Hello,

We mould 20-litre pails with a printed film label in the wall. Two people per press still take out pails and place labels by hand. We want a three-axis gantry robot that enters from above, with a tool that takes the pail and sets the next label. We expect to need 60 a year.

The cavity tapers from 302 mm across at its mouth to 276 mm at its floor and is 310 mm deep. Our long-stroke presses open the mould by 1,250 mm. The cavity's face lies 320 mm in front of the pedestal's centre line, and the mould's centre 1,200 mm below the pedestal's top. The press guards end 350 mm below that top. Pails are stacked lying down, 1,300 mm to the side. Rolled labels wait in an upright former, open at the top, 2,200 mm to the side.

The pedestal is ours, with M20 bolts on the 280 x 140 mm grid of EUROMAP 18. There is only one, because the floor under the far end must stay clear. The roof leaves 2,000 mm above the pedestal's top, and the pedestal can carry 420 kg.

The arm must handle 10 kg including the tool; a pail weighs 0.9 kg. We need a pail every 12 seconds, with the mould standing open for the robot no longer than 4 seconds. Labels must land within 0.5 mm of the same place, over three shifts. We have 400 V three-phase and 6 bar air on a G1/8 thread.

The works cost should stay under 16,000 euros without pedestal and cabinet. Your own sheet-metal and machining shop would build it. Its longest machine bed takes 1,800 mm, and there are 5,000 euros for special tooling in all.

Regards,
Production engineering

# The design

**What the pail asks of the axes**

The tool needs a round body that carries the label into the cavity, and suction cups that take the pail off the core. I put them back to back, so that neither has to turn inside the mould. The label body is 302 mm long and the whole tool 556. With 310 for the core and 310 for the pail on the cups, that takes 1,176 of the 1,250 mm opening. A tool with both on one side would be shorter, but it would have to swing a 300 mm body half round between the mould halves, within the 4 seconds.

From this geometry the arm stands 430 mm from the pedestal's centre line with the label in the cavity, and 1,115 with the cups on the pail. I give it 380 to 1,180. Raised, the tool's axis is 154 mm below the pedestal's top, so it needs 1,046 mm of lift and gets 1,200. The traverse gets 2,500.

I estimate the tool at 8.4 kg, arm and wrist at 21, the carriage at 32.5, and saddle with kick beam at 72. With the payload full, the lift moves 31 kg, the kick axis 63.5 and the traverse 135.

**A long beam on one leg**

With one pedestal, the traverse beam is a cantilever. I choose a 250 x 150 x 8 steel hollow section, 3,360 long. With the saddle at the free end, 2,165 mm beyond the ribs at the base, the moving weight bends it by 1,324 N x 2,165³ / (3 x 210,000 x 22.2 million) = 1.0 mm. The same section in aluminium would sag three times as far. The sag repeats, so it is taught out. While the lift speeds up out there, beam and load tip the base with 6.7 kN m, or 6,700 / (2 x 0.325 m) = 10.3 kN on each of the two rear M20 bolts, where even grade 4.6 has a proof load of 55.

A hollow section is not flat enough for rails. I weld on strips of flat bar, straighten and stress-relieve the beam, then mill and grind the seats. The traverse strips come in two lengths, because 3,240 mm won't fit an 1,800 mm bed. The final grinding, in one setting, needs a longer bed than ours and goes out.

The kick beam is a 100 x 200 x 5 tube, standing upright. Carriage and arm, fully out, bend it by 0.09 mm; lying flat it would give 0.26. While the lift speeds up, its overhang puts about 4.5 kN on each loaded traverse block (1.6 kN m / 0.176 m / 2), against a rating of 42 kN.

**One arm or two**

A telescopic arm would save height but adds a second slide and its drive. The one-piece arm tops out 1,786 mm above the pedestal's top, under the 2,000 allowed, so the cost aim decides for it. It is an 80 x 50 aluminium extrusion with a thick back wall for rail and rack; steel would add about 13 kg to the 31 that the lift moves. The extrusion die is where the tooling money goes.

**Drives**

Belts over 2.5 m stretch, and by an amount that changes with position. Module 2 racks hardly give. All three axes use a size 90 planetary gearbox and a braked servo motor, and traverse and kick have the same pinion.

- Traverse: 135 kg x 5 m/s² = 675 N; the motor gives 2.39 x 10 x 0.95 / 0.030 = 757 N continuously, at 1.88 m/s.
- Kick: 63.5 x 8 = 508 N against the same 757, at 0.94 m/s.
- Lift: 31 x (9.81 + 15) = 769 N while speeding up, against a peak of 1,332. Holding takes 304 N against 444 continuous. The motor could reach 3.2 m/s; its drive is set to 2.5, for the damper's sake.

Peak torque at the gearboxes is 68 N m of 110. The lift's brake holds 9.5 x 5 / 0.051 = 931 N, three times the hanging weight. Rotor, gearbox and pinion, taken as solid steel, add at most 7 kg at the rack. Should the lift overrun downward at its 2.5 m/s with the motor still pushing, (31 + 7) x 2.5² / 2 = 119 J of motion, 5 J of weight and 1,332 N x 0.018 m = 24 J from the motor go into a damper rated for 165, without help from the brake. At 3.2 m/s it would be 224 J. The traverse has 240 mm to brake in before its small buffers, which take only a slow run. For three shifts, a felt pinion with a grease cartridge lubricates the traverse rack.

**Tipping the tool**

The label former is open upward and the cavity faces sideways, so the tool tips by 90 degrees. Only the two end positions matter. A fourth servo axis would do it, but an air cylinder of 50 bore with a crank costs far less. Level, it holds 45 N m at 6 bar. The full 10 kg, 148 mm from the pin, asks 10 x 24.8 x 0.148 = 37 N m while the lift speeds up. An emergency stop at the lift's peak force asks 10 x 1,332 / 31 x 0.148 = 64, and the tool would dip off its rest. So the lift's stopping force must be limited to 31 x 45 / (10 x 0.148) = 943 N and its braking way worked out anew, or the cylinder must grow; neither is done yet. Set screws on hardened rests fix both ends, and a closed-centre valve locks the wrist when power fails.

**Holding film and pail**

The label body is an ABS sleeve with an ABS nose, both turned: 60 a year and 5,000 euros rule out a mould. ABS insulates and keeps its size in damp air, where polyamide would swell off its seal. Three fine vacuum grooves draw the label on, and 18 pins at 15 kV charge it so that it jumps the 2 to 4 mm to the cavity wall.

Three 60 mm cups hold the pail by its floor. At 0.6 bar of vacuum each pulls 170 N. The upper one, 65 mm above the others, resists 11 N m of tipping. The lift runs at 8 m/s² whenever a pail is on, and the pail then asks 0.9 x 17.8 x 0.155 = 2.5. An emergency stop at the lift's peak force asks 0.9 x 1,332 / 31 x 0.155 = 6.0; cups of 30 mm would resist only 2.8, and the pail would fly off. The cups sit low enough for the upper one to pass the cylinder by 5 mm when the tool tips.

The tool's body is bolted up from aluminium plates, located on the wrist by a dowel and a diamond pin, offset so that it fits only one way round.

**Lines, building, service**

Three energy chains carry everything from twelve connectors at the beam. Power and encoder plugs differ in size, so they can't be crossed. A board on the arm switches the valves, so that a single bus cable through the chains serves them. It also reads a temperature sensor under a screw of its plate. With the tool down in the mould, that screw is close to the arm's guide blocks, where a bend of the arm moves the tool most. Covers are 1.5 mm folded steel.

The beam is built first, then saddle and kick beam. The carriage is set up on a bench and bolted on. The arm is fed down through its blocks, and wrist and tool go on from below. Chains, lines and covers come last. For a tool change, four M8 screws come out and the lines unplug at a coupler on the arm.

**Check**

- Reach: met. 2,500 across for 2,200, 380 to 1,180 forward for 430 to 1,115, 1,200 down for 1,046.
- Mould opening: met with 74 mm to spare. A press of ordinary stroke won't take this tool with this pail.
- Guards at 350 mm: met with the tool level; the raised pail hangs about 305 mm below the pedestal's top. Tipped, the tool hangs about 500 mm below it, so it must be level before it crosses the guards.
- Roof: met, 1,786 mm.
- Mass: met. The pedestal can carry 420 kg; adding up my estimates link by link gives about 374. To be weighed.
- Payload 10 kg: drives and wrist carry it in normal running, but the wrist not yet in an emergency stop. Tool and pail come to 8.4 + 0.9 = 9.3 kg by my estimate, so the tool must be weighed.
- Pail every 12 s: the moves add up to about 8.5 s. That gripping and label transfer fit into the other 3.5 isn't shown until they are timed.
- Mould open 4 s: the moves take 3.1 s. Whether 0.9 s is enough to grip and release is to be tested, as cups of 60 mm take longer to empty than small ones.
- Label within 0.5 mm: not met yet. Steel rail and rack on the aluminium arm may bow it by 0.3 mm per kelvin at full depth, so the mould position must be taught warm, and even then an uncorrected drift of 0.5 / 0.3 = 1.7 K over three shifts would use up the tolerance. So the controller corrects the traverse by the arm's temperature sensor, whose own 0.2 K costs 0.06 mm. An arm that warms unevenly costs more: 0.44 / 0.3 = 1.5 K between the sensor and the rest uses up what remains. Lengthwise, the 1,700 mm from lift pinion to tool grow by up to 1,700 x 0.000023 = 0.04 mm per kelvin; the controller must correct the lift for this too, which it doesn't yet. What error is left is to be tested before release.
- Pedestal grid, one pedestal, air and voltage: met.
- Cost and tooling: not costed. Before release the works cost, with the grinding that goes out, must be added up against 16,000 euros, and the extrusion die priced against 5,000. Stock sections, the one-piece arm, the air wrist and turned plastic parts serve them.

Two more weak spots remain. The wrist must not tip with a pail on, or the pail strikes the cylinder, so the board blocks that valve coil while the cups report vacuum. And the axes can reach pedestal and platen, which the controller has to keep the tool away from.

design.py (build123d, millimetres) builds the pieces and their assembly, and ends with product, the parts list, where each made piece names the folder of its shop programs. Its other words: bodies: what moves as one, the first standing still; joins: how the copies of a body hold; joints: a tree, each at 0 in the pose drawn; stops: copies that meet at the end of a range; loops: pins that close a linkage; couples: gears, screws, belts and cables; cables: drawn only; order: each copy with the way it comes from, and how far; show: about six seconds of the product at work; stands: false if it is held, hung or bolted down; mounted: what a wall, door or bench holds; yearly: how many are made in a year; spec: the ratings, loads, sizes and flows of such a product; drives: what moves each axis; tools: tool points with their payload. Part 1 of 5:

FILE: design.py
"""Three-axis top-entry gantry robot with a pneumatic wrist and a labelling tool for pails."""

import math
from collections import defaultdict, namedtuple

from build123d import *


# ---------------------------------------------------------------- standard sizes
G18 = 9.73  # G1/8 air port, ISO 228
PITCH = {3: 0.5, 4: 0.7, 5: 0.8, 6: 1, 8: 1.25, G18: 0.907, 10: 1.5, 12: 1.75, 20: 2.5}
FINE, PANEL_PITCH = 1, 1.5  # pitch of switches and plugs; of bulkheads
CLEARANCE = {3: 3.4, 4: 4.5, 5: 5.5, 6: 6.6, 8: 9, 12: 13.5}
COUNTERBORE = {4: 8, 5: 10, 6: 11, 8: 15}
CAP_HEAD = {3: (5.5, 2.5), 4: (7, 3), 5: (8.5, 4), 6: (10, 5), 8: (13, 6), 12: (18, 10)}  # ISO 4762: diameter, key
BUTTON_HEAD = {4: (7.6, 2.5), 5: (9.5, 3), 6: (10.5, 4), 8: (14, 5)}  # ISO 7380: diameter, key
SUNK_HEAD = 2.24  # ISO 10642: head diameter over thread diameter
LEAD_IN = 0.5
DRILL_POINT = 0.3  # its length over the diameter, at 118 degrees
DOWEL, DOWEL_SEAT = 6, 5.98
SEAT = 0.5  # stock on the arm's seats
PAD, SHOULDER = 5, 3.5  # the beams' rails and racks lie this high on welded strips, against a shoulder
WIDE_PAD, NARROW_PAD = 30, 25  # flat bar
DATUM_OUT = 8  # how far a locating dowel stands out
DIAMOND, DIAMOND_LAND, DIAMOND_FLANK, DIAMOND_SHANK = 5.97, 1, 30, 12  # kick beam, cylinder and tool are located by a dowel and clocked by a diamond pin
SHEET = 1.5  # the green covers and the end caps
CREASE = 3.5  # their outer bend radius

Guide = namedtuple("Guide", "size width height waist screw hole head sink top gap block length steel along across thread deep kg_m grams")
GUIDE_25 = Guide(25, 23, 22, 16.6, 6, 7, 11, 9, 36, 5.5, 48, 104.6, 78.6, 50, 35, 6, 6, 3.21, 570)  # low, long blocks, C = 42 kN
GUIDE_20 = Guide(20, 20, 17.5, 14.6, 5, 6, 9.5, 8.5, 30, 4.6, 44, 77.5, 50.5, 36, 32, 5, 6, 2.21, 300)
RAIL_PITCH, RAIL_END = 60, 20

MODULE, PRESSURE_ANGLE, BACKLASH = 2, 20, 0.1
TOOTH = math.pi * MODULE
RACK_SIDE, RACK_HOLE, RACK_SINK, RACK_KG_M = 24, -14, 7, 4.1  # the holes lie behind the pitch line
TRAVERSE_RACK_TEETH, KICK_RACK_TEETH, LIFT_RACK_TEETH = 506, 148, 205
PINION_TEETH, LIFT_PINION_TEETH, FELT_TEETH = 30, 51, 18

# Size 90 planetary gearbox; heights count from its output flange
GEARBOX_SIDE, GEARBOX_LENGTH, GEARBOX_PILOT, GEARBOX_CIRCLE, FLANGE = 90, 110, 80, 100, 10
SHAFT, SHAFT_SHOULDER, SHAFT_END = 22, 12, 40
KEY, KEY_LENGTH, KEY_FLOOR, KEYWAY_TOP = 6, 20, 7.5, 13.8  # DIN 6885 A
FLANGE_TO_RACK_SEAT = 52
PINION_LENGTH, PINION_FACE, PINION_HUB, PINION_RECESS, PINION_RECESS_DEPTH = 37.5, 22, 44, 32, 9
END_WASHER, END_WASHER_THICK = 28, 3  # DIN 440 M8

Servo = namedtuple("Servo", "watts torque rpm side length pilot circle screw brake ratio teeth grams")
TRAVERSE = Servo(1500, 2.39, 6000, 80, 195, 70, 90, 6, 4, 10, PINION_TEETH, 3900)
KICK = Servo(750, 2.39, 3000, 80, 150, 70, 90, 6, 2.5, 10, PINION_TEETH, 3100)  # short build
LIFT = Servo(1500, 4.77, 3000, 100, 195, 95, 115, 8, 9.5, 5, LIFT_PINION_TEETH, 6200)
OVERLOAD, EFFICIENCY = 3, 0.95
RAMPS, PAIL_RAMP = {"traverse": 5000, "kick": 8000, "lift": 15000}, 8000  # mm/s2; the lift is gentler while the cups hold a pail
SPEED_LIMITS = {"lift": 2500}  # mm/s, set in the drive, so that the damper can take the rotor's energy too
MOTOR_SHAFT, MOTOR_SHAFT_LENGTH, MOTOR_JOURNAL, MOTOR_BEARING, MOTOR_BEARING_WIDTH = 19, 35, 20, 42, 12
ENCODER_ROOM, BRAKE_ROOM, ADAPTER_FLANGE, CLAMP_HUB = 36, 30, 75, 46
PLUG_SPACING, PLUG_STANDOFF, PLUG_DROP, PLUG_LENGTH, PLUG_DEPTH = 30, 13, 36, 74, 10
POWER_THREAD, SIGNAL_THREAD, CHARGE_THREAD, CHARGE_PLUG_LENGTH = 23, 17, 14, 45  # no plug fits another kind's socket
LARGE_BULKHEAD, BULKHEAD, BULKHEAD_SHANK, BULKHEAD_NOSE = 20, 16, 22, 18

BUFFER, BUFFER_LENGTH, BUFFER_STUD = 20, 24, 10
DAMPER, DAMPER_TIP, DAMPER_LENGTH, DAMPER_STUD = 43, 30, 37, 12  # the lift's: 165 J over 18 mm
DOG, DOG_HEIGHT, DOG_SINK = 18, 17, 7
SWITCH, SWITCH_LENGTH, SWITCH_GAP = 12, 45, 2
GROMMET = 1.5  # its wall, and the reach of its lips
EARTH_LUG_THICK, EARTH_LUG_LENGTH, EARTH_LUG_BARREL = 1, 21, 6.5
FITTING_HEIGHT, ELBOW_HEIGHT, ELBOW_REACH = 20, 15, 23.5
MINI_PORT, MINI_FITTING, MINI_HEIGHT = 7, 9.8, 15  # M7 push-in fitting with an inside hexagon
BRANCH_PITCH, BRANCH_HEIGHT = 11, 36  # the two outlets of a Y fitting
SOCKET_SHANK, SOCKET_NOSE = 10, 14  # the valves' M12 socket
MAIN_TUBE, TOOL_TUBE, CABLE_GRIP = 8, 6, 8  # CABLE_GRIP: how deep a line sits in its plug or fitting

Links = namedtuple("Links", "pitch height width wall anchor hole spacing grams")
LARGE = Links(67, 50, 78, 8, 60, 42, 36, 95)
SMALL = Links(50, 35, 50, 6, 45, 31, 22, 36)
LINK_TURN, BEND_HINGES, ANCHOR_FOOT, ANCHOR_FLOOR = 30, 6, 1, 5
LOOP_HEIGHT = 1 / math.tan(math.radians(LINK_TURN / 2))  # between a chain's two runs, in pitches

# ---------------------------------------------------------------- traverse beam: origin under its free end
BEAM_LENGTH, BEAM_WIDTH, BEAM_HEIGHT, BEAM_CORNER = 3360, 250, 150, 20
TUBE_WALL = 8
BEAM_SEAT = BEAM_HEIGHT + PAD
DIAPHRAGM_THICK, DIAPHRAGM_GAP, DIAPHRAGM_DEPTH, DIAPHRAGM_VENT = 4, 2, 8, 30
TRAVERSE_RAIL_X, TRAVERSE_RAIL_START, TRAVERSE_RAIL_LENGTH, TRAVERSE_RAIL_END = 88, 40, 3240, 30
TRAVERSE_PITCH_LINE, TRAVERSE_RACK_END = -11, 3270
TRAVERSE_PAD_LENGTH, TRAVERSE_PAD_TEETH = TRAVERSE_RAIL_LENGTH // 2, 246  # each strip is in two lengths, milled in a setting each
TRAVERSE_RANGE = (-1160, 1340)  # at the far end the tool stands on the base plate's centre line
BRAKING_WAY = 240  # from a dog to its buffer; the brake alone, 1330 N, takes the saddle's 300 J in 225
STOP_X, STOP_Y, STOP_WIDTH, STOP_THICK, STOP_HEIGHT, STOP_SCREWS, STOP_SINK = -14, 40, 60, 30, 66, 40, 14
STOP_TOE, STOP_TOE_HEIGHT = 17, 17  # two more screws, so that a blow can't tip the stop
DOG_X = -52
BASE_Y, BASE_WIDTH, BASE_LENGTH, BASE_THICK = 2825, 330, 370, 19.5  # its sole is ground after welding
RIB_Y, RIB_THICK, RIB = 170, 20, [(0, 0), (35, 0), (35, 15), (10, 125), (0, 125)]
BASE_GRID = (280, 140)  # the grid of EUROMAP 18, tapped M20 for the pedestal's bolts
CAP_RIM, CAP_CORNER, CAP_GAP, CAP_SCREW = 28, 13.5, 8, 11  # the face stands CAP_GAP before the beam's end
CAP_PLAY = 1.5  # all round, for the tube's tolerance and two coats; a rubber washer fills it at each screw
TRAY_SHEET, TRAY_WIDTH, TRAY_WALL, TRAY_LIP, TRAY_SCREW_Z, TRAY_SCREWS = 2, 100, 60, 38, 45, 5
TRAVERSE_TRAY_START, TRAVERSE_TRAY_LENGTH = 26, 1578
CHAIN_OFFSET = 54  # from a beam's back to the middle of its chain
TRAVERSE_CHAIN_Y, TRAVERSE_CHAIN_LINKS = 1534, (11, 12)  # fixed pin; links in the fixed and the moving run
BRACKET_SHEET, BRACKET_HEIGHT, BRACKET_REACH, BRACKET_CHAIN = 3, 74, 84, 45
BRACKET_FOOT, BRACKET_TOP, BRACKET_SCREWS, BRACKET_ANCHOR = 120, 60, 100, 20
PANEL_Y, PANEL_Z, PANEL_WIDTH, PANEL_HEIGHT, PANEL_FOOT = 1834, 52, 122, 140, 45  # connector bracket
PANEL_COLUMNS, PANEL_ROWS = (-34, -67, -100), (-48, -12, 22, 50)
REGULATOR_Y, REGULATOR_Z, REGULATOR_SIDE, SOFT_START = 2074, 65, 50, 40
EARTH_Y, EARTH_Z = (1734, 1924), 112  # earth screws for the arm's lead and the cabinet's

# ---------------------------------------------------------------- saddle: origin on its blocks, under the kick beam's axis
SADDLE_Y, SADDLE_THICK, SADDLE_BLOCK_Y, SADDLE_WING, SADDLE_SINK = 1650, 16, 90, 124, 9.5
SADDLE_BACK = -BEAM_WIDTH / 2 - CHAIN_OFFSET + BRACKET_CHAIN
TRAVERSE_MOTOR = (TRAVERSE_PITCH_LINE + MODULE * PINION_TEETH / 2, -97)
OILER = (TRAVERSE_PITCH_LINE + MODULE * FELT_TEETH / 2, 149)
OILER_DROP, OILER_STUD, OILER_TOP, FELT_FACE, FELT_BORE = 32, 16, 26, 20, 12
DRIVE_PLATE, DRIVE_POCKET, DRIVE_PLAY, DRIVE_WINDOW = (-75, 43, -63, 43), 6.5, 0.5, 83  # about the gearbox's axis
DRIVE_SCREWS = ((-61, 33), (-61, -54), (-13, -54), (35, -54))
TRAVERSE_SWITCH_Y = 70
FOOT_WIDTH, FOOT_LENGTH, FOOT_THICK, FOOT_SCREWS, FOOT_DOWEL, KEY_HOLE = 46, 70, 20, (20, 50), (14, 35), 7
HOOD_X = (-100, 150)
HOOD = [(-168, -2.5), (-168, 108), (-123, 222), (-16, 290), (55, 290), (178, 266), (178, -2.5)]
HOOD_RADII = [CREASE, CREASE, CREASE, CREASE, 45]
HOOD_WINDOW_X, HOOD_WINDOW_Z, HOOD_WINDOW_Y = (-32, 92), 114, 5
HOOD_SEAM = 0.4  # root gap of a butt weld under the window
HOOD_SIDE_SCREWS, HOOD_BACK_SCREWS = (-110, 165), (-60, 100)
COVER_GAP = 3  # between a cover's edge and what passes it

# ---------------------------------------------------------------- kick beam: origin on its axis, over the traverse beam
KICK_START, KICK_END, KICK_WIDTH, KICK_HEIGHT, KICK_CORNER = -120, 1390, 100, 200, 10
KICK_WALL = 5
KICK_RAIL_Z, KICK_RAIL_START, KICK_RAIL_LENGTH, KICK_RAIL_END = 75, 152, 1226, 8
KICK_PAD_LENGTH = 1216  # it ends short of the cap
KICK_PITCH_LINE, KICK_RACK_START = -16, 408
KICK_RANGE = (-470, 330)
KICK_STOPS = ((1365, 0), (131, -37))  # x and z of the outer stop, and of the inner one, which stays inside the hood
KICK_STOP_SIDE, KICK_STOP_HEIGHT, KICK_STOP_SCREWS = 30, 58, 19
KICK_TRAY_START, KICK_TRAY_LENGTH = 45, 1320
KICK_CHAIN_X, KICK_CHAIN_LINKS = 855, (5, 4)

# ---------------------------------------------------------------- kick carriage: origin on its plate's back, behind the arm
CARRIAGE_X, CARRIAGE_THICK = 850, FLANGE_TO_RACK_SEAT - GUIDE_20.top
CARRIAGE_BOTTOM, CARRIAGE_TOP, TOWER_X, TOWER_TOP, STRIKER_X = -98, 250, -20, 368, -203
DAMPER_X, DAMPER_GAP = -3, 4  # the lift's dampers stand on the plate's edges behind the arm, this far beyond the range
DAMPER_BAY, TOWER_FOOT = (-30, 46), (240, 260)  # the upper one's notch
CARRIAGE_WINDOW = (-160, -22, -38, 38)
KICK_BLOCK_X, LIFT_BLOCK_Z = (-135, 88), (-52, 148)
KICK_MOTOR_X, LIFT_MOTOR_Z = 50, 188
KICK_SWITCH, LIFT_SWITCHES = (106, 0), ((-30, 122), (-32, 350))  # the lift's see the two ends of its rack
SHELF_X, SHELF_THICK, SHELF_SCREWS = (-20, 113), 20, (51, 73, 95)  # the screws stand beside the arm
SHELF_SWITCH_X = -8  # it sees the inner end of the kick rack, a braking way before the buffer
GUSSET_THICK, GUSSET_LENGTH, GUSSET_HEIGHT, GUSSET_TIP = 12, 100, 82, 27
GUSSET_SCREWS_Z, GUSSET_SCREWS_Y = (22, 58), (35, 85)
COVER_X = (-181, 134)
COVER = [(-95.5, -98.5), (-95.5, 284), (-52, 368), (25, 423), (212, 423), (212, 276)]
COVER_RADII = [CREASE, CREASE, CREASE, 50]
COVER_SIDE_EDGE, COVER_SEAM, COVER_SCREW_Y, COVER_SCREW_Z = -9, 0.5, -16, (-75, 110, 235)
ARM_SLOT, WIDE_SLOT, WIDE_SLOT_Z, SLOT_END, CHAIN_SLOT, CHAIN_SLOT_Z = 44, 56, 325, 60, 113, 400
LIFT_CHAIN_X, LIFT_CHAIN_Z, LIFT_CHAIN_LINKS = -82, 384, (15, 3)

# ---------------------------------------------------------------- arm: origin in the middle of the tube's lower end
ARM_Z, ARM_LENGTH, ARM_WIDTH, ARM_DEPTH, ARM_CORNER = -172, 1626, 80, 50, 3
ARM_WALL, ARM_BACK_WALL, ARM_INNER_CORNER = 5, 10, 2
ARM_FRONT, ARM_BACK = -ARM_DEPTH / 2, ARM_DEPTH / 2 - SEAT
LIFT_RAIL_X, LIFT_RAIL_START, LIFT_RAIL_LENGTH = 18, 35, 1576
LIFT_PITCH_LINE, LIFT_RACK_END = -1.25 * MODULE - ARM_WIDTH / 2, LIFT_RAIL_START + LIFT_RAIL_LENGTH
ARM_RIB, ARM_RIB_X = 3, (LIFT_PITCH_LINE - MODULE + RACK_SIDE, LIFT_RAIL_X - GUIDE_20.width / 2)  # rack and rail lie against its flanks
LIFT_RANGE = (-1200, 0)  # at the top the mandrel passes under the traverse beam, even with the damper pressed flat
ARM_VENTS, ARM_VENT = (546, 742), 9
BOX_Z, BOX_INLET = 1075, (0, -20, 43, 19)  # x, z, width, height
CABLE_SLOT = (37, 19)
UPPER_SLOT, LOWER_SLOT = (0, 349, *CABLE_SLOT), (12, 84, *CABLE_SLOT)
VALVE_SLOT, COUPLER_SLOT = (5, 195, 35, 34), (17, 46, 32, 22)  # for the fittings behind manifold and coupler
ARM_SLOTS = [(BOX_INLET[0], BOX_Z + BOX_INLET[1], *BOX_INLET[2:]), UPPER_SLOT, VALVE_SLOT, LOWER_SLOT, COUPLER_SLOT]
ARM_CAP_THICK, ARM_CAP_SCREWS = 5, 20
STRIKER_SPAN, STRIKER_PLAY, STRIKER_ROOT = (-20, 7), 1, 8.5  # lift stop and foot reach back to the dampers between rack and rail
LIFT_STOP_NOSE, LIFT_STOP_LEG, LIFT_STOP_NOTCH, LIFT_STOP_SCREW_X, LIFT_STOP_SCREWS = 20, 88, 32, -12, (44, 61, 78)
FOOT_SPIGOT, SPIGOT_FRONT, SPIGOT_PLAY, SPIGOT_CHAMFER = 33, -17, 0.3, 1
ARM_FOOT_THICK, ARM_FOOT_LID = 30, 5
ARM_FOOT_SCREW_X, ARM_FOOT_SCREWS, FOOT_LUG_THICK, TIE_SINK = 27, (9, 24), 22, 17

# Valve manifold and tool coupler: origins on the arm's front, under their middles
VALVE_X, VALVE_Z, VALVE_WIDTH, VALVE_DEPTH, VALVE_HEIGHT = 5, 115, 36, 46, 147
MANIFOLD_THICK, MANIFOLD_HEAD, MANIFOLD_SCREWS, MANIFOLD_SINK = 16, 16, ((0, 20), (7, 119)), 5
VALVE_SOCKET, VALVE_INLET = (6, -31), (-3.5, -MANIFOLD_THICK / 2)
SLICE_PITCH, SLICE_WIDTH, SLICE_LENGTH, SLICE_END = 12, 11.5, 112, (14, 42)  # wrist valve and two ejectors; depth and height of their black ends
SLICE_SCREWS, GALLERY_Z, PORT_PITCH = ((-2.5, 36), (2.5, 107)), 80, 8
SUPPLY_BORE, GALLERY, VALVE_PORT, PORT_THREAD = 6, 4, 3, 5
COUPLER_X, COUPLER_Z, COUPLER_WIDTH, COUPLER_DEPTH, COUPLER_HEIGHT = 20, 10, 40, 44, 60
COUPLER_SCREWS, COUPLER_SINK = ((-11, 54), (11, 54)), 9
COUPLER_WAYS = ((-12, -18, 32), (-4, -36, 40))  # x, y of the outlet and z of the inlet: the cups' vacuum, the label's
COUPLER_CHARGE, LEAD_POCKET, LEAD_POCKET_DEPTH = (8, -18), (35, 10, 20), 22  # the charging lead bends down to its socket in a pocket: z, width, height

# Junction box: origin on the arm's front
BOX_X = (-120, 40)
BOX = [(0, 70), (-37, 70), (-69, 40), (-75, -4), (-75, -56), (-56, -70), (0, -70)]
BOX_PLATE_THICK, BOX_PLATE_HEIGHT, BOX_SCREW_Z, BOX_FIXING = 10, 136, 40, (44, 104)
BOX_PLAY = 0.3  # at each end of the plate, for the welded cover's tolerance and its coat
BOX_WINDOW_Z = 30
BOX_EARTH = (-42, 58)
SPACER_WIDTH, SPACER_HEIGHT = 40, 24
BOARD_AT, BOARD_SIZE, BOARD_HOLES, BOARD_THICK, STANDOFF = (-70, -27), (90, 76), (82, 68), 1.6, 8
BOARD_SOCKETS = {"J1": (7, 22), "J2": (14, -30), "J3": (30, 24), "J4": (30, 14), "J5": (30, 34)}  # bus, valves, wrist switches, temperature

# ---------------------------------------------------------------- wrist and tool: origin on the wrist pin
WRIST_X, CYLINDER_X = 21, -28
CRANK_X, CRANK_Z, LINK_CENTRES = -38, 21, 40  # the lever is long while the mandrel is level
CYLINDER_BORE, CYLINDER_STROKE, CYLINDER_SIDE, CYLINDER_HOLES, CYLINDER_PORT = 50, 60, 65.5, 46.5, 8.2  # ISO 21287
CYLINDER_LENGTH, SENSOR_SLOT = 45 + CYLINDER_STROKE, 14
CYLINDER_PULL, ROD, ROD_OUT = 1057, 16, 8.5  # newtons at 6 bar
FORK_TOP, FORK_SIDE, FORK_GAP, FORK_WEB, FORK_BOSS, FORK_HEEL, FORK_HOLE = 90, 66, 32, 12, 19, -12, 25
ROLLER, ROLLER_LENGTH, ROLLER_PLAY, ROLLER_WAY = 14, 25, 0.1, (1, 61)  # the crosshead runs in slots of the fork, and keeps the link's side thrust off the rod
PIN, BEARING, BEARING_WIDTH, BEARING_RACE, BEARING_FLANGE, BEARING_LIP = 12, 28, 8, 17, 30.5, 1.5  # F6001
PIN_HEAD, PIN_HEAD_THICK, PIN_GROOVE, PIN_END, PIN_FLAT = 15, 2, 11.5, 4, 1  # DIN 471 groove
LINK_PIN, LINK_PIN_LENGTH, LINK_GROOVE, LINK_WIDTH, LINK_THICK = 10, 28, 8, 18, 4  # DIN 6799 grooves
BEARING_FIT, PIN_FIT, LINK_PIN_FIT = 0.01, 0.01, 0.05  # seats M7; clearance off the pins
EYE, EYE_WIDTH, BUSH, SIDE_PLAY, CLIP_THICK, GROOVE_WIDTH = 20, 12, 12, 0.25, 1, 1.1
STOP_SCREW, STOP_SCREW_LENGTH, STOP_LEVEL, STOP_TIPPED = 8, 30, -53, 30  # they set the wrist's two end positions
BUTTON, BUTTON_HEIGHT, BUTTON_SHANK = 10, 3, 7  # the hard rests that they meet
SWIVEL_X, SWIVEL_TOP, TOOL_FACE, SWIVEL_HUB = (-61, 38), -20, -33, 13
SWIVEL_WIDTH = 65  # it has play between the tool's cheeks
TOOL_X, TOOL_HOLES, TOOL_KEY = -21, (28, 44), 4  # the tool face: four M8, a dowel, and a diamond pin that is offset, so that a tool fits one way only
MANDREL_X, MANDREL_Z = -129, -83
TOOL_BOX, TOOL_BOTTOM = (-83, 13), -160  # the tool's body: an adapter, two webs and two cheeks
ADAPTER_THICK, ADAPTER_SCREWS, ADAPTER_SINK, STOP_NUT_ROOM = 12, 20, 7, 19
WEB_THICK, WEB_SCREWS, WEB_WINDOW = 12, 18, (0, -131, 28, 38)  # y, z, width, height
CHEEK_THICK, CHEEK_SHOULDER, CHEEK_SCREWS, CHEEK_EYE, CHEEK_EYE_AT = 4, -55, (-56, -103, -150), 16, (-58, -103)
CHEEK_FOOT, CHEEK_FOOT_DROP = 26, 14
TOOL_HUB, TOOL_HUB_LENGTH, HUB_CHAMFER, HUB_DOWEL = 52, 26, 1, 40
CUP_PLATE, CUP_PLATE_X, CUP_PLATE_Z, CUP_PLATE_THICK, CUP_CIRCLE = 176, TOOL_BOX[1] + TOOL_HUB_LENGTH, -105, 8, 130  # so low that the upper cup clears the cylinder when tipped
CUP_SLOT, CUP_SLOT_WIDTH = (36, 62), 10  # a spare station, for a fourth holder: its radii
TUBE_HOLE, TUBE_HOLE_CIRCLE, TUBE_HOLE_TURN = 13, 150, 30  # the cups' tube passes the plate on either side
CUPS = ((-CUP_CIRCLE / 2, CUP_PLATE_Z), (0, CUP_PLATE_Z + CUP_CIRCLE / 2), (CUP_CIRCLE / 2, CUP_PLATE_Z))
HOLDER_LENGTH, HOLDER_WIDTH, HOLDER_HEIGHT, HOLDER_CHAMFER, HOLDER_PORT, HOLDER_SCREWS = 40, 34, 30, 6, 20, 20  # so low that the upper one leaves the plate's screw free
AIRWAY = 5.5

# Mandrel: origin on the sleeve's large end, z toward the tip, x up
RING, RING_BORE, RING_THICK, BAR_Y, BAR_WIDTH, HUB_BAR = 304, 258, 20, 62, 20, 60
SLEEVE_BASE, SLEEVE_TIP, SLEEVE_LENGTH = 298, 272, 264
SLEEVE_WALL, SLEEVE_RIM, SLEEVE_SCREWS = 12, 24, 6  # the two rims that take the screws
SLEEVE_SKIN, SLEEVE_STEP, SLEEVE_SHOULDER = 4.5, 27, 3  # between the rims the wall is thinned in steps
NOSE_LENGTH, NOSE_RADIUS, NOSE_GROOVE = 38, 10, 1.5
NOSE_FLOOR, NOSE_BORE, NOSE_SPIGOT, NOSE_SINK = 8, 232, 10, 26
DISC_THICK, DISC_DOWEL_X, DISC_DOWEL_OUT, PLASTIC_PLAY = 10, 70, 4, 0.3
SEAL_CORD, SEAL_ROOM, SEAL_GROOVE, SEAL_LEAD = 4, 3, 5.2, 1.5  # O-rings, squeezed by a quarter
MANDREL_PORTS, MANDREL_CHARGE = ((100, 0), (-100, 0)), (61, -94)
VACUUM_RINGS, RING_GROOVE, RING_DEPTH = (38, 119, 200), 2, 1  # the label is drawn onto three fine grooves
NIPPLE, NIPPLE_BORE, NIPPLE_LENGTH, BARB, BARB_LENGTH = 3.2, 1.5, 13, 4, 12  # two feed each groove; with their tubes they hold 0.05 l
CHARGE_PIN, CHARGE_PIN_LENGTH, CHARGE_PINS, CHARGE_RINGS = 6, 25, 6, ((65, 15), (146, 45), (227, 15))  # z and turn of each ring
GLUE_GAP = 0.1

# ---------------------------------------------------------------- where the links stand
UP, DOWN, FRONT, BACK, RIGHT, LEFT = Rot(0, 0, 0), Rot(180, 0, 0), Rot(90, 0, 0), Rot(-90, 0, 0), Rot(0, 90, 0), Rot(0, -90, 0)
SADDLE_Z = BEAM_SEAT + GUIDE_25.top
KICK_Z = SADDLE_THICK + KICK_HEIGHT / 2
KICK_FRONT, KICK_TOP = -KICK_WIDTH / 2 - PAD, KICK_HEIGHT / 2 + PAD
CARRIAGE_Y = KICK_FRONT - GUIDE_20.top
SHELF_TOP = KICK_TOP + FLANGE_TO_RACK_SEAT
SHELF_DEPTH = KICK_WIDTH / 2 + CHAIN_OFFSET - BRACKET_CHAIN - CARRIAGE_Y
KICK_MOTOR_Y = KICK_PITCH_LINE + MODULE * PINION_TEETH / 2 - CARRIAGE_Y
ARM_Y = -FLANGE_TO_RACK_SEAT - ARM_BACK
LUG_Y = -ARM_Y - CARRIAGE_THICK / 2
DAMPER_SEAT = ARM_Z + ARM_LENGTH + LIFT_RANGE[0] - LIFT_STOP_NOSE - DAMPER_GAP - DAMPER_LENGTH
WRIST_Z = -ARM_FOOT_THICK - CYLINDER_LENGTH - FORK_TOP

BEAM_AT = Pos(0, 0, RING / 2 - (SADDLE_Z + KICK_Z + ARM_Z + WRIST_Z + MANDREL_Z))
SADDLE_AT = BEAM_AT * Pos(0, SADDLE_Y, SADDLE_Z)
KICK_AT = SADDLE_AT * Pos(0, 0, KICK_Z)
CARRIAGE_AT = KICK_AT * Pos(CARRIAGE_X, CARRIAGE_Y, 0)
SHELF_AT = CARRIAGE_AT * Pos(0, 0, SHELF_TOP - SHELF_THICK)
ARM_AT = CARRIAGE_AT * Pos(0, ARM_Y, ARM_Z)
BOX_AT = ARM_AT * Pos(0, ARM_FRONT, BOX_Z)
VALVE_AT = ARM_AT * Pos(VALVE_X, ARM_FRONT, VALVE_Z)
COUPLER_AT = ARM_AT * Pos(COUPLER_X, ARM_FRONT, COUPLER_Z)
WRIST_AT = ARM_AT * Pos(WRIST_X, 0, WRIST_Z)
CYLINDER_AT = WRIST_AT * Pos(CYLINDER_X, 0, FORK_TOP)
MANDREL_AT = WRIST_AT * Pos(MANDREL_X, 0, MANDREL_Z) * LEFT
PANEL_AT = BEAM_AT * Pos(-BEAM_WIDTH / 2, PANEL_Y, PANEL_Z)
REGULATOR_AT = BEAM_AT * Pos(-BEAM_WIDTH / 2, REGULATOR_Y, REGULATOR_Z)


# ---------------------------------------------------------------- hole patterns; z of each place points out of its face
def on(face, *points):
    return [Pos(*point) * face for point in points]


def moved(frame, places):
    return [frame * place for place in places]


def sunk(places, depth):
    return [place * Pos(0, 0, -depth) for place in places]


def grid(dx, dy, nx=2, ny=2):
    return [Pos(dx * (i - (nx - 1) / 2), dy * (j - (ny - 1) / 2)) for i in range(nx) for j in range(ny)]


def circle(diameter, count=4, start=45):
    return [Rot(0, 0, start + 360 * k / count) * Pos(diameter / 2, 0) for k in range(count)]


def axes(origin, x, z):
    return Plane(origin, x_dir=x, z_dir=z).location


def rail_holes(length, end=RAIL_END):
    return [Pos(x, 0) for x in range(end, length, RAIL_PITCH)]


def rail_pads(rails, length):
    """Under a pair of rails; the second is turned end for end, so that both shoulders lie inside."""
    return [rails[0], rails[1] * Pos(length, 0) * Rot(0, 0, 180)]


def block_holes(guide):
    return moved(Pos(0, 0, guide.top), grid(guide.along, guide.across))


def rack_holes(teeth):
    return moved(Pos(teeth * TOOTH / 2, RACK_HOLE), grid(20 * TOOTH, 0, math.ceil(teeth / 20), 1))


def tray_holes(length):
    return moved(Pos(length / 2, 0, TRAY_SCREW_Z) * BACK, grid((length - 80) / (TRAY_SCREWS - 1), 0, TRAY_SCREWS, 1))


def anchor_holes(links, x):
    return moved(Pos(x, 0), grid(0, links.spacing, 1, 2))


TRAVERSE_RAILS = [Pos(side * TRAVERSE_RAIL_X, TRAVERSE_RAIL_START, BEAM_SEAT) * Rot(0, 0, 90) for side in (1, -1)]
TRAVERSE_RAIL_HOLES = [rail * hole for rail in TRAVERSE_RAILS for hole in rail_holes(TRAVERSE_RAIL_LENGTH, TRAVERSE_RAIL_END)]
TRAVERSE_RACK = Pos(TRAVERSE_PITCH_LINE, TRAVERSE_RACK_END, BEAM_SEAT) * Rot(0, 0, -90)
TRAVERSE_RAIL_PADS = [pad * Pos(x, 0) for pad in rail_pads(TRAVERSE_RAILS, TRAVERSE_RAIL_LENGTH) for x in (0, TRAVERSE_PAD_LENGTH)]
TRAVERSE_RACK_PADS = [TRAVERSE_RACK * Pos(teeth * TOOTH, 0) for teeth in (0, TRAVERSE_RACK_TEETH - TRAVERSE_PAD_TEETH)]
TRAVERSE_RACK_HOLES = moved(TRAVERSE_RACK, rack_holes(TRAVERSE_RACK_TEETH))
STOPS = [Pos(STOP_X, STOP_Y, BEAM_HEIGHT), Pos(STOP_X, BEAM_LENGTH - STOP_Y, BEAM_HEIGHT) * Rot(0, 0, 180)]
STOP_HOLES = [stop * hole for stop in STOPS for hole in grid(STOP_SCREWS, 0, 2, 1)]
STOP_TOE_HOLES = moved(Pos(0, (STOP_THICK + STOP_TOE) / 2), grid(STOP_SCREWS, 0, 2, 1))
STOP_BUFFER = Pos(0, STOP_THICK / 2, SADDLE_Z + SADDLE_THICK / 2 - BEAM_HEIGHT) * BACK
BRAKING_Y = STOP_Y + STOP_THICK / 2 + BUFFER_LENGTH + BRAKING_WAY
TRAVERSE_DOGS = [Pos(DOG_X, y + TRAVERSE_SWITCH_Y, BEAM_HEIGHT) for y in (BRAKING_Y - HOOD[0][0], BEAM_LENGTH - BRAKING_Y - HOOD[-1][0])]
RIBS = [Pos(0, BASE_Y + side * RIB_Y) * Rot(0, 0, turn) * Pos(BEAM_WIDTH / 2, 0) for turn in (0, 180) for side in (1, -1)]
DIAPHRAGM_Z = (BEAM_HEIGHT - DIAPHRAGM_GAP) / 2
DIAPHRAGMS = on(FRONT, (0, DIAPHRAGM_DEPTH, DIAPHRAGM_Z)) + on(BACK, (0, BEAM_LENGTH - DIAPHRAGM_DEPTH, DIAPHRAGM_Z))
BEAM_CAPS = [Pos(0, -CAP_GAP, BEAM_HEIGHT / 2) * FRONT, Pos(0, BEAM_LENGTH + CAP_GAP, BEAM_HEIGHT / 2) * BACK]
BEAM_CAP_HOLES = on(RIGHT, (BEAM_WIDTH / 2, 0, -CAP_GAP - CAP_SCREW)) + on(LEFT, (-BEAM_WIDTH / 2, 0, -CAP_GAP - CAP_SCREW))
TRAVERSE_CHAIN_Z = SADDLE_Z + SADDLE_THICK / 2 + BRACKET_HEIGHT + ANCHOR_FOOT + LARGE.height / 2 - LOOP_HEIGHT * LARGE.pitch
TRAVERSE_TRAY = Pos(-BEAM_WIDTH / 2, TRAVERSE_TRAY_START, TRAVERSE_CHAIN_Z - LARGE.height / 2 - ANCHOR_FOOT) * Rot(0, 0, 90)
PANEL_HOLES = on(LEFT, (0, 30, -15), (0, 30, 50))
PANEL_SOCKETS = on(BACK, *[(x, BRACKET_SHEET, z) for z in PANEL_ROWS for x in PANEL_COLUMNS])
REGULATOR_INLET, REGULATOR_OUTLET = moved(Pos(-REGULATOR_SIDE / 2, 0), [BACK * Pos(0, 0, REGULATOR_SIDE / 2), FRONT * Pos(0, 0, REGULATOR_SIDE / 2 + SOFT_START)])
REGULATOR_HOLES = on(LEFT, (0, -16, 16), (0, 16, 16))
EARTH_HOLES = on(LEFT * Rot(0, 0, -120), *[(-BEAM_WIDTH / 2, y, EARTH_Z) for y in EARTH_Y])
EARTH_LUG_MOUTH = Pos(EARTH_LUG_LENGTH, 0, EARTH_LUG_BARREL / 2 + 0.2) * RIGHT

SADDLE_BLOCKS = moved(Pos(0, 0, -GUIDE_25.top) * Rot(0, 0, 90), grid(2 * SADDLE_BLOCK_Y, 2 * TRAVERSE_RAIL_X))
SADDLE_HOLES = [block * hole * Pos(0, 0, SADDLE_THICK) for block in SADDLE_BLOCKS for hole in block_holes(GUIDE_25)]
FEET = [Rot(0, 0, turn) * Pos(side * TRAVERSE_RAIL_X, KICK_WIDTH / 2, SADDLE_THICK) for turn in (0, 180) for side in (1, -1)]
FOOT_HOLES = [Pos(0, y) for y in FOOT_SCREWS]
FOOT_KEY_HOLES = moved(Pos(0, SADDLE_BLOCK_Y - KICK_WIDTH / 2, FOOT_THICK), grid(GUIDE_25.across, GUIDE_25.along))
FOOT_DOWELS = [foot * Pos(*FOOT_DOWEL) for foot in FEET[::2]]
TRAVERSE_BRACKET_Y = TRAVERSE_CHAIN_Y + (TRAVERSE_CHAIN_LINKS[1] - TRAVERSE_CHAIN_LINKS[0]) * LARGE.pitch + LARGE.hole - BRACKET_ANCHOR
TRAVERSE_BRACKET = Pos(SADDLE_BACK, TRAVERSE_BRACKET_Y - SADDLE_Y, SADDLE_THICK / 2) * Rot(0, 0, 90)
BRACKET_HOLES = moved(BACK, grid(BRACKET_SCREWS, 0, 2, 1))
HOOD_SIDE_HOLES = on(RIGHT, *[(HOOD_X[1], y, SADDLE_THICK / 2) for y in HOOD_SIDE_SCREWS])
HOOD_BACK_HOLES = on(BACK, *[(x, HOOD[-1][0], SADDLE_THICK / 2) for x in HOOD_BACK_SCREWS])

KICK_RAILS = on(FRONT, *[(KICK_RAIL_START, KICK_FRONT, side * KICK_RAIL_Z) for side in (1, -1)])
KICK_RAIL_HOLES = [rail * hole for rail in KICK_RAILS for hole in rail_holes(KICK_RAIL_LENGTH, KICK_RAIL_END)]
KICK_RACK = Pos(KICK_RACK_START, KICK_PITCH_LINE, KICK_TOP)
KICK_STOP_PLACES = [Pos(x, -KICK_WIDTH / 2, z) * FRONT * Rot(0, 0, 180) for x, z in KICK_STOPS]
KICK_STOP_HOLES = [stop * hole for stop in KICK_STOP_PLACES for hole in grid(0, KICK_STOP_SCREWS, 1, 2)]
KICK_STOP_BUFFER = Pos(KICK_STOP_SIDE / 2, 0, CARRIAGE_THICK / 2 - CARRIAGE_Y - KICK_WIDTH / 2) * RIGHT
KICK_DOG = on(FRONT, (CARRIAGE_X + KICK_SWITCH[0] + KICK_RANGE[1], -KICK_WIDTH / 2, KICK_SWITCH[1]))
KICK_CAP = Pos(KICK_END + CAP_GAP, 0, 0) * RIGHT
KICK_CAP_HOLES = on(RIGHT, (KICK_HEIGHT / 2, 0, -CAP_GAP - CAP_SCREW)) + on(LEFT, (-KICK_HEIGHT / 2, 0, -CAP_GAP - CAP_SCREW))
KICK_CHAIN_Z = SHELF_TOP - SHELF_THICK / 2 + BRACKET_HEIGHT + ANCHOR_FOOT + LARGE.height / 2 - LOOP_HEIGHT * LARGE.pitch
KICK_TRAY = Pos(KICK_TRAY_START, KICK_WIDTH / 2, KICK_CHAIN_Z - LARGE.height / 2 - ANCHOR_FOOT)

KICK_BLOCKS = on(FRONT, *[(x, GUIDE_20.top, side * KICK_RAIL_Z) for x in KICK_BLOCK_X for side in (1, -1)])
KICK_BLOCK_HOLES = [block * hole * Pos(0, 0, CARRIAGE_THICK) for block in KICK_BLOCKS for hole in block_holes(GUIDE_20)]
LIFT_BLOCKS = [axes((LIFT_RAIL_X, -FLANGE_TO_RACK_SEAT, z), (0, 0, 1), (0, 1, 0)) for z in LIFT_BLOCK_Z]
LIFT_BLOCK_HOLES = [block * hole * Pos(0, 0, CARRIAGE_THICK) for block in LIFT_BLOCKS for hole in block_holes(GUIDE_20)]
BLOCK_SINK = 7
LIFT_DATUM = on(FRONT, *[(LIFT_RAIL_X - (GUIDE_20.block + DOWEL) / 2, -CARRIAGE_THICK, z + side * GUIDE_20.along / 2) for z in LIFT_BLOCK_Z for side in (1, -1)])
STRIKER_BUFFER = Pos(STRIKER_X, -CARRIAGE_THICK / 2, KICK_STOPS[1][1]) * LEFT
LIFT_DAMPERS = moved(Pos(DAMPER_X, -CARRIAGE_THICK / 2), [Pos(0, 0, DAMPER_SEAT), Pos(0, 0, CARRIAGE_BOTTOM) * DOWN])
SADDLE_SWITCH_HOLE = Pos(DOG_X, TRAVERSE_SWITCH_Y, SADDLE_THICK)
CARRIAGE_SWITCH_HOLES = on(FRONT, (KICK_SWITCH[0], -CARRIAGE_THICK, KICK_SWITCH[1])) + on(BACK, *[(x, 0, z) for x, z in LIFT_SWITCHES])
TRAVERSE_SENSOR = Pos(DOG_X, TRAVERSE_SWITCH_Y, BEAM_HEIGHT + DOG_HEIGHT + SWITCH_GAP - SADDLE_Z)
KICK_SENSOR = Pos(KICK_SWITCH[0], -CARRIAGE_Y - KICK_WIDTH / 2 - DOG_HEIGHT - SWITCH_GAP, KICK_SWITCH[1]) * FRONT
RACK_SENSOR_FACE = RACK_SIDE + SWITCH_GAP / 2 - FLANGE_TO_RACK_SEAT  # near enough to see a rack's sunk screws too
LIFT_SENSORS = on(BACK, *[(x, RACK_SENSOR_FACE, z) for x, z in LIFT_SWITCHES])
GEARBOX_GRIP = 7  # plate left under the heads of a gearbox's screws
TRAVERSE_DRIVE = Pos(*TRAVERSE_MOTOR, SADDLE_THICK - DRIVE_POCKET + GEARBOX_GRIP)
DRIVE_HOLES = on(UP, *DRIVE_SCREWS)
KICK_DRIVE = Pos(KICK_MOTOR_X, KICK_MOTOR_Y, SHELF_THICK) * Rot(0, 0, -90)
LIFT_DRIVE = Pos(LIFT_PITCH_LINE - MODULE * LIFT_PINION_TEETH / 2, 0, LIFT_MOTOR_Z) * BACK
CLAMP_SCREW = Pos(15, -4, GEARBOX_LENGTH - 14) * FRONT
SHELF_SWITCH_HOLE = Pos(SHELF_SWITCH_X, KICK_PITCH_LINE - RACK_SIDE / 2 - CARRIAGE_Y, SHELF_THICK)
SHELF_SENSOR = SHELF_SWITCH_HOLE * Pos(0, 0, RACK_SENSOR_FACE)
SHELF_HOLES = on(FRONT, *[(x, 0, SHELF_THICK / 2) for x in SHELF_SCREWS])
GUSSET_FRONT_HOLES = on(FRONT, *[(GUSSET_THICK / 2, 0, z) for z in GUSSET_SCREWS_Z])
GUSSET_SIDE_HOLES = on(RIGHT, *[(GUSSET_THICK, y, SHELF_THICK / 2) for y in GUSSET_SCREWS_Y])
KICK_BRACKET = Pos(KICK_MOTOR_X, SHELF_DEPTH, SHELF_THICK / 2)
LEFT_COVER_HOLES = on(LEFT, *[(COVER_X[0], COVER_SCREW_Y, z) for z in COVER_SCREW_Z])
RIGHT_COVER_HOLES = on(RIGHT, *[(COVER_X[1], COVER_SCREW_Y, z) for z in COVER_SCREW_Z])
TOWER_SPACER, SPACER_HOLES = Pos(LIFT_CHAIN_X, 0, LIFT_CHAIN_Z - SMALL.hole) * BACK, grid(SMALL.spacing, 0, 2, 1)

LIFT_RAIL = axes((LIFT_RAIL_X, ARM_BACK, LIFT_RAIL_START), (0, 0, 1), (0, 1, 0))
LIFT_RACK = axes((LIFT_PITCH_LINE, ARM_BACK, LIFT_RACK_END), (0, 0, -1), (0, 1, 0))
ARM_CAP_HOLES = grid(0, ARM_CAP_SCREWS, 1, 2)
LIFT_STOP_HOLES = on(BACK, *[(LIFT_STOP_SCREW_X, ARM_BACK + ARM_RIB, -z) for z in LIFT_STOP_SCREWS])
ARM_FOOT_HOLES = on(BACK, *[(side * ARM_FOOT_SCREW_X, ARM_BACK, z) for side in (1, -1) for z in ARM_FOOT_SCREWS])
MANIFOLD_HOLES = on(FRONT, *[(x, 0, z) for x, z in MANIFOLD_SCREWS])
MANIFOLD_INLET, MANIFOLD_SOCKET = Pos(*VALVE_INLET, VALVE_HEIGHT), Pos(*VALVE_SOCKET, VALVE_HEIGHT)
SLICES = moved(Pos(0, -MANIFOLD_THICK), grid(SLICE_PITCH, 0, 3, 1))  # the wrist's valve, the cups' ejector, the label's
SLICE_HOLES = on(FRONT, *[(x, 0, z) for x, z in SLICE_SCREWS])
SLICE_PORTS = {port: Pos(0, 0, GALLERY_Z + k * PORT_PITCH) * FRONT for k, port in enumerate((3, 2, 1, 4, 5), -2)}  # numbered to ISO 5599; an ejector has 1 and 2
MANIFOLD_OUTLETS = [SLICES[k] * SLICE_PORTS[port] * Pos(0, 0, -MANIFOLD_THICK) * DOWN for k, port in ((0, 4), (0, 2), (1, 2), (2, 2))]
MANIFOLD_EXHAUSTS = on(LEFT, *[(-VALVE_WIDTH / 2, -MANIFOLD_THICK / 2, SLICE_PORTS[port].position.Z) for port in (3, 5)])
GALLERY_MOUTH = Pos(VALVE_WIDTH / 2, -MANIFOLD_THICK / 2, GALLERY_Z) * RIGHT
MANIFOLD_AIRWAYS = [  # mouths, diameter, depth
    ([MANIFOLD_INLET], SUPPLY_BORE, VALVE_HEIGHT - GALLERY_Z),
    ([GALLERY_MOUTH], GALLERY, VALVE_WIDTH / 2 + SLICE_PITCH + GALLERY / 2),
    ([station * SLICE_PORTS[1] for station in SLICES] + moved(SLICES[0], [SLICE_PORTS[3], SLICE_PORTS[5]]), VALVE_PORT, MANIFOLD_THICK / 2),
    (MANIFOLD_OUTLETS, GALLERY, MANIFOLD_THICK)]

COUPLER_HOLES = on(FRONT, *[(x, 0, z) for x, z in COUPLER_SCREWS])
COUPLER_INLETS, COUPLER_OUTLETS = on(BACK, *[(x, 0, z) for x, _, z in COUPLER_WAYS]), on(DOWN, *[(x, y, 0) for x, y, _ in COUPLER_WAYS])
COUPLER_AIRWAYS = [way for inlet, outlet, (_, y, z) in zip(COUPLER_INLETS, COUPLER_OUTLETS, COUPLER_WAYS) for way in (([outlet], AIRWAY, z + AIRWAY / 2), ([inlet], GALLERY, -y))]
COUPLER_SOCKET = Pos(*COUPLER_CHARGE) * DOWN
BOX_HOLES = moved(FRONT, grid(*BOX_FIXING))
BOX_LEFT_HOLES = on(LEFT, *[(BOX_X[0], -BOX_PLATE_THICK / 2, side * BOX_SCREW_Z) for side in (1, -1)])
BOX_RIGHT_HOLES = on(RIGHT, *[(BOX_X[1], -BOX_PLATE_THICK / 2, side * BOX_SCREW_Z) for side in (1, -1)])
BOX_CHAIN_Z = LIFT_CHAIN_Z + (LIFT_CHAIN_LINKS[0] - LIFT_CHAIN_LINKS[1]) * SMALL.pitch - ARM_Z - BOX_Z
SPACER_THICK = (LOOP_HEIGHT * SMALL.pitch - SMALL.height + ARM_Y + ARM_FRONT - BOX_PLATE_THICK) / 2 - ANCHOR_FOOT  # one at each end of the chain
SPACER = Pos(LIFT_CHAIN_X, -BOX_PLATE_THICK, BOX_CHAIN_Z - SMALL.hole) * FRONT
BOX_EARTH_HOLE = Pos(BOX_EARTH[0], -BOX_PLATE_THICK, BOX_EARTH[1]) * FRONT * Rot(0, 0, -90)
BOX_SENSOR = BOX_HOLES[3] * Pos(0, 0, BOX_PLATE_THICK) * Rot(0, 0, -135)  # the arm's temperature sensor, under a screw of the plate
BOARD = Pos(BOARD_AT[0], -BOX_PLATE_THICK, BOARD_AT[1]) * FRONT

TIE_HOLES, CYLINDER_DOWELS = grid(CYLINDER_HOLES, CYLINDER_HOLES), grid(CYLINDER_HOLES, 0, 2, 1)
CYLINDER_PORTS = on(FRONT, *[(0, -CYLINDER_SIDE / 2, z) for z in (CYLINDER_LENGTH - CYLINDER_PORT, CYLINDER_PORT)])
SENSOR_SLOTS = [Rot(0, 0, turn) * Pos(-CYLINDER_SIDE / 2, side * SENSOR_SLOT) for turn in (90, 270) for side in (1, -1)]
CYLINDER_SENSORS = [SENSOR_SLOTS[0] * Pos(0, 0, CYLINDER_LENGTH / 2 + z) for z in (24, -24)]
CHEEK_Y, FORK_BACK = (FORK_SIDE + FORK_GAP) / 4, CYLINDER_X + FORK_SIDE / 2
REST_HOLES = on(DOWN, (STOP_LEVEL, -CHEEK_Y, FORK_HEEL)) + on(RIGHT, (FORK_BACK, CHEEK_Y, STOP_TIPPED))
STOP_SCREW_HOLES = on(DOWN, (STOP_LEVEL, -CHEEK_Y, TOOL_FACE), (STOP_TIPPED, CHEEK_Y, TOOL_FACE))
STOP_SCREW_TIPS = on(DOWN, (STOP_LEVEL, -CHEEK_Y, FORK_HEEL - BUTTON_HEIGHT), (STOP_TIPPED, CHEEK_Y, -FORK_BACK - BUTTON_HEIGHT))
TOOL_SCREWS = moved(Pos(TOOL_X, 0, TOOL_FACE) * DOWN, grid(*TOOL_HOLES))
TOOL_DOWELS = on(DOWN, (TOOL_X, TOOL_HOLES[1] / 2, TOOL_FACE), (TOOL_X, -TOOL_HOLES[1] / 2 - TOOL_KEY, TOOL_FACE))
WEBS = [Pos(TOOL_BOX[0], 0) * Rot(0, 0, 180), Pos(TOOL_BOX[1], 0)]  # the mandrel's and the cups'; x points out of the box
WEB_TOP_HOLES = moved(Pos(-WEB_THICK / 2, 0, TOOL_FACE - ADAPTER_THICK), grid(0, ADAPTER_SCREWS, 1, 2))
WEB_SIDE_HOLES = [Pos(-WEB_THICK / 2, 0, z) * side * Pos(0, 0, FORK_SIDE / 2) for side in (FRONT, BACK) for z in CHEEK_SCREWS]
ADAPTER_HOLES = [web * hole for web in WEBS for hole in sunk(WEB_TOP_HOLES, -ADAPTER_THICK)]
CHEEK_HOLES = [web * hole for web in WEBS for hole in sunk(WEB_SIDE_HOLES, -CHEEK_THICK)]
HUB_SEAT, HUB_HOLES = Pos(0, 0, MANDREL_Z) * RIGHT, grid(2 * WEB_SCREWS, 0, 2, 1)
CUP_PLATE_HOLES = moved(Pos(CUP_PLATE_X + CUP_PLATE_THICK, 0) * HUB_SEAT, HUB_HOLES)
HOLDERS = on(RIGHT, *[(CUP_PLATE_X + CUP_PLATE_THICK, y, z) for y, z in CUPS])
HOLDER_HOLES = moved(DOWN, grid(HOLDER_SCREWS, 0, 2, 1))
HOLDER_PORTS = on(FRONT, (0, -HOLDER_WIDTH / 2, HOLDER_PORT)) + on(BACK, (0, HOLDER_WIDTH / 2, HOLDER_PORT))
RING_HOLES = moved(Pos(0, 0, -RING_THICK) * DOWN, circle(SLEEVE_BASE - SLEEVE_WALL, SLEEVE_SCREWS, 0))
NOSE_HOLES = circle(SLEEVE_TIP - SLEEVE_WALL - 4, SLEEVE_SCREWS, 0)
MANDREL_INLETS, MANDREL_SOCKET = on(DOWN, *MANDREL_PORTS), Pos(*MANDREL_CHARGE) * DOWN
DISC_DOWEL = Pos(DISC_DOWEL_X, BAR_Y)


def sleeve_diameter(z):
    return SLEEVE_BASE + (SLEEVE_TIP - SLEEVE_BASE) * z / SLEEVE_LENGTH


def sleeve_wall(z, count, start=0):
    """Places round the outside of the mandrel's sleeve."""
    return [Pos(0, 0, z) * place * RIGHT for place in circle(sleeve_diameter(z), count, start)]


VACUUM_FEEDS = [sunk(sleeve_wall(z, len(MANDREL_PORTS)), RING_DEPTH) for z in VACUUM_RINGS]
CHARGE_PLACES = [place for z, turn in CHARGE_RINGS for place in sleeve_wall(z, CHARGE_PINS, turn)]


# ---------------------------------------------------------------- features
BELOW, ABOVE = (Align.CENTER, Align.CENTER, Align.MAX), (Align.CENTER, Align.CENTER, Align.MIN)
CUT = Mode.SUBTRACT


def outline(points, radius=0):
    with BuildSketch() as sketch:
        Polygon(*points, align=None)
        if radius:
            fillet(sketch.vertices(), radius)
    return sketch.sketch


def oblong(u0, u1, v0, v1, radius=0):
    return outline([(u0, v0), (u1, v0), (u1, v1), (u0, v1)], radius)


def slot(u, v, width, height, radius=6):
    return oblong(u - width / 2, u + width / 2, v - height / 2, v + height / 2, radius)


def prism(sketch, axis, start, end, mode=Mode.ADD):
    """Extrudes a sketch along x (drawn in y, z), y (drawn in x, z) or z."""
    plane = {"x": Plane.YZ.offset(start), "y": Plane.XZ.offset(-start), "z": Plane.XY.offset(start)}[axis]
    extrude(plane * sketch, amount=end - start, dir=[float(axis == name) for name in "xyz"], mode=mode)


def disc(diameter, z0, z1, mode=Mode.ADD, places=(UP,)):
    with Locations(*sunk(places, -z0)):
        Cylinder(diameter / 2, z1 - z0, align=ABOVE, mode=mode)


def hexagon(flats, z0, z1, mode=Mode.ADD):
    prism(outline([tuple(place.position)[:2] for place in circle(flats / math.cos(math.pi / 6), 6, 0)]), "z", z0, z1, mode)


def turned(points):
    """Revolves a half section of (radius, z) points."""
    revolve(Plane.XZ * outline(points), Axis.Z)


def drilled(places, diameter, depth):
    disc(diameter, -depth, 0, CUT, places)


def coned(places, mouth, diameter):
    with Locations(*places):
        Cone(diameter / 2, mouth / 2, (mouth - diameter) / 2, align=BELOW, mode=CUT)


def bored(places, diameter, depth):
    drilled(places, diameter, depth)
    coned(places, diameter + 2 * LEAD_IN, diameter)


def tapped(places, size, depth, pitch=None):
    """A blind thread, with its core hole three pitches deeper."""
    pitch = pitch or PITCH[size]
    drilled(places, size, depth)
    drilled(places, round(size - pitch + 0.01, 1), depth + 3 * pitch)


def airways(ways):
    """Drillings that cross, each with its drill's point."""
    for mouths, diameter, depth in ways:
        drilled(mouths, diameter, depth)
        with Locations(*sunk(mouths, depth)):
            Cone(0, diameter / 2, DRILL_POINT * diameter, align=BELOW, mode=CUT)


def counterbored(places, size, depth, sink):
    drilled(places, CLEARANCE[size], depth)
    drilled(places, COUNTERBORE[size], sink)


def countersunk(places, size, depth):
    drilled(places, CLEARANCE[size], depth)
    coned(places, SUNK_HEAD * size, CLEARANCE[size])


def gearbox_seat(drive, thick):
    bored([drive], GEARBOX_PILOT, thick)
    counterbored(moved(drive * Pos(0, 0, -thick) * DOWN, circle(GEARBOX_CIRCLE)), 6, thick, thick - GEARBOX_GRIP)


def inset(line, distance):
    """A bent line, moved toward its hollow side."""
    corners = [Vector(*point) for point in line]
    runs = [(b - a).normalized() for a, b in zip(corners, corners[1:])]
    hand = math.copysign(1, runs[0].cross(runs[1]).Z)
    normals = [Vector(-run.Y, run.X) * hand for run in (runs[0], *runs, runs[-1])]
    return [tuple(corner + (a + b) * (distance / (1 + a.dot(b))))[:2] for corner, a, b in zip(corners, normals, normals[1:])]


def folded(line, radii, thick):
    """The section of a sheet whose outside follows the line."""
    inner = inset(line, thick)
    with BuildSketch() as section:
        with BuildLine():
            FilletPolyline(*line, radius=radii)
            FilletPolyline(*inner, radius=[radius - thick for radius in radii])
            Line(line[0], inner[0])
            Line(line[-1], inner[-1])
        make_face()
    return section.sketch


def infill(line, radii, *corners):
    """The flat side that fits inside a folded cover, closed through the corners."""
    inner = inset(line, SHEET)
    with BuildSketch() as side:
        with BuildLine():
            FilletPolyline(*inner, radius=[radius - SHEET for radius in radii])
            Polyline(inner[-1], *corners, inner[0])
        make_face()
    return side.sketch


def window(line, x0, x1):
    """Cuts a folded cover away along a stretch of its line, square to the sheet."""
    prism(outline(inset(line, -SHEET) + inset(line, 3 * SHEET)[::-1]), "x", x0, x1, CUT)


def at_height(a, b, z):
    return a[0] + (b[0] - a[0]) * (z - a[1]) / (b[1] - a[1]), z


def gear(teeth):
    """Involute teeth, one of them on +x."""
    pitch, angle = MODULE * teeth / 2, math.radians(PRESSURE_ANGLE)
    base, root, tip = pitch * math.cos(angle), pitch - 1.25 * MODULE, pitch + MODULE
    start = max(base, root)

    def point(radius, tooth, side):
        roll = math.acos(min(base / radius, 1))
        half = (TOOTH / 2 - BACKLASH) / (2 * pitch) + math.tan(angle) - angle - math.tan(roll) + roll
        turn = math.tau * tooth / teeth + side * half
        return radius * math.cos(turn), radius * math.sin(turn)

    with BuildSketch() as wheel:
        with BuildLine():
            for tooth in range(teeth):
                for side in (-1, 1):
                    ThreePointArc(*[point(radius, tooth, side) for radius in (start, pitch, tip)])
                    if start > root:
                        Line(point(root, tooth, side), point(start, tooth, side))
                Line(point(tip, tooth, -1), point(tip, tooth, 1))
                Line(point(root, tooth, 1), point(root, tooth + 1, -1))
        make_face()
    return wheel.sketch


def tube_section(width, height, corner, wall):
    with BuildSketch() as section:
        RectangleRounded(width, height, corner)
        RectangleRounded(width - 2 * wall, height - 2 * wall, corner - wall, mode=CUT)
    return section.sketch


def pad(length, edge, flank, bar, holes, thread):
    """A flat bar along a beam. Its seat, from edge to flank, is milled after welding, then ground in one setting with the beam's other seats."""
    back = edge + math.copysign(bar, flank - edge)
    with BuildPart() as strip:
        prism(oblong(*sorted((edge, back)), -PAD, 0), "x", 0, length)
        prism(oblong(*sorted((flank, back)), 0, SHOULDER), "x", 0, length)
        drilled(holes, thread, PAD)
    return strip.part


def rail_pad(guide, bar, length, end):
    return pad(length, -guide.width / 2, guide.width / 2, bar, rail_holes(length, end), guide.screw)


def rack_pad(teeth):
    return pad(round(teeth * TOOTH), MODULE, MODULE - RACK_SIDE, WIDE_PAD, rack_holes(teeth), 6)


# ---------------------------------------------------------------- made pieces: traverse
def make_traverse_beam():
    back = Pos(-BEAM_WIDTH / 2, 0, 0)
    with BuildPart() as beam:
        prism(Pos(0, BEAM_HEIGHT / 2) * tube_section(BEAM_WIDTH, BEAM_HEIGHT, BEAM_CORNER, TUBE_WALL), "y", 0, BEAM_LENGTH)
        drilled(sunk(TRAVERSE_RAIL_HOLES + TRAVERSE_RACK_HOLES, PAD) + TRAVERSE_DOGS + moved(back * Pos(0, PANEL_Y, PANEL_Z), PANEL_HOLES), 6, TUBE_WALL)
        drilled(STOP_HOLES + [stop * hole for stop in STOPS for hole in STOP_TOE_HOLES], 8, TUBE_WALL)
        drilled([cap * hole for cap in BEAM_CAPS for hole in BEAM_CAP_HOLES], 5, TUBE_WALL)
        drilled(moved(TRAVERSE_TRAY, tray_holes(TRAVERSE_TRAY_LENGTH)) + moved(back * Pos(0, REGULATOR_Y, REGULATOR_Z), REGULATOR_HOLES), 5, TUBE_WALL)
        drilled(EARTH_HOLES, 5, TUBE_WALL)  # left bare of paint
    return beam.part


def make_traverse_rail_pad():
    return rail_pad(GUIDE_25, WIDE_PAD, TRAVERSE_PAD_LENGTH, TRAVERSE_RAIL_END)


def make_traverse_rack_pad():
    return rack_pad(TRAVERSE_PAD_TEETH)
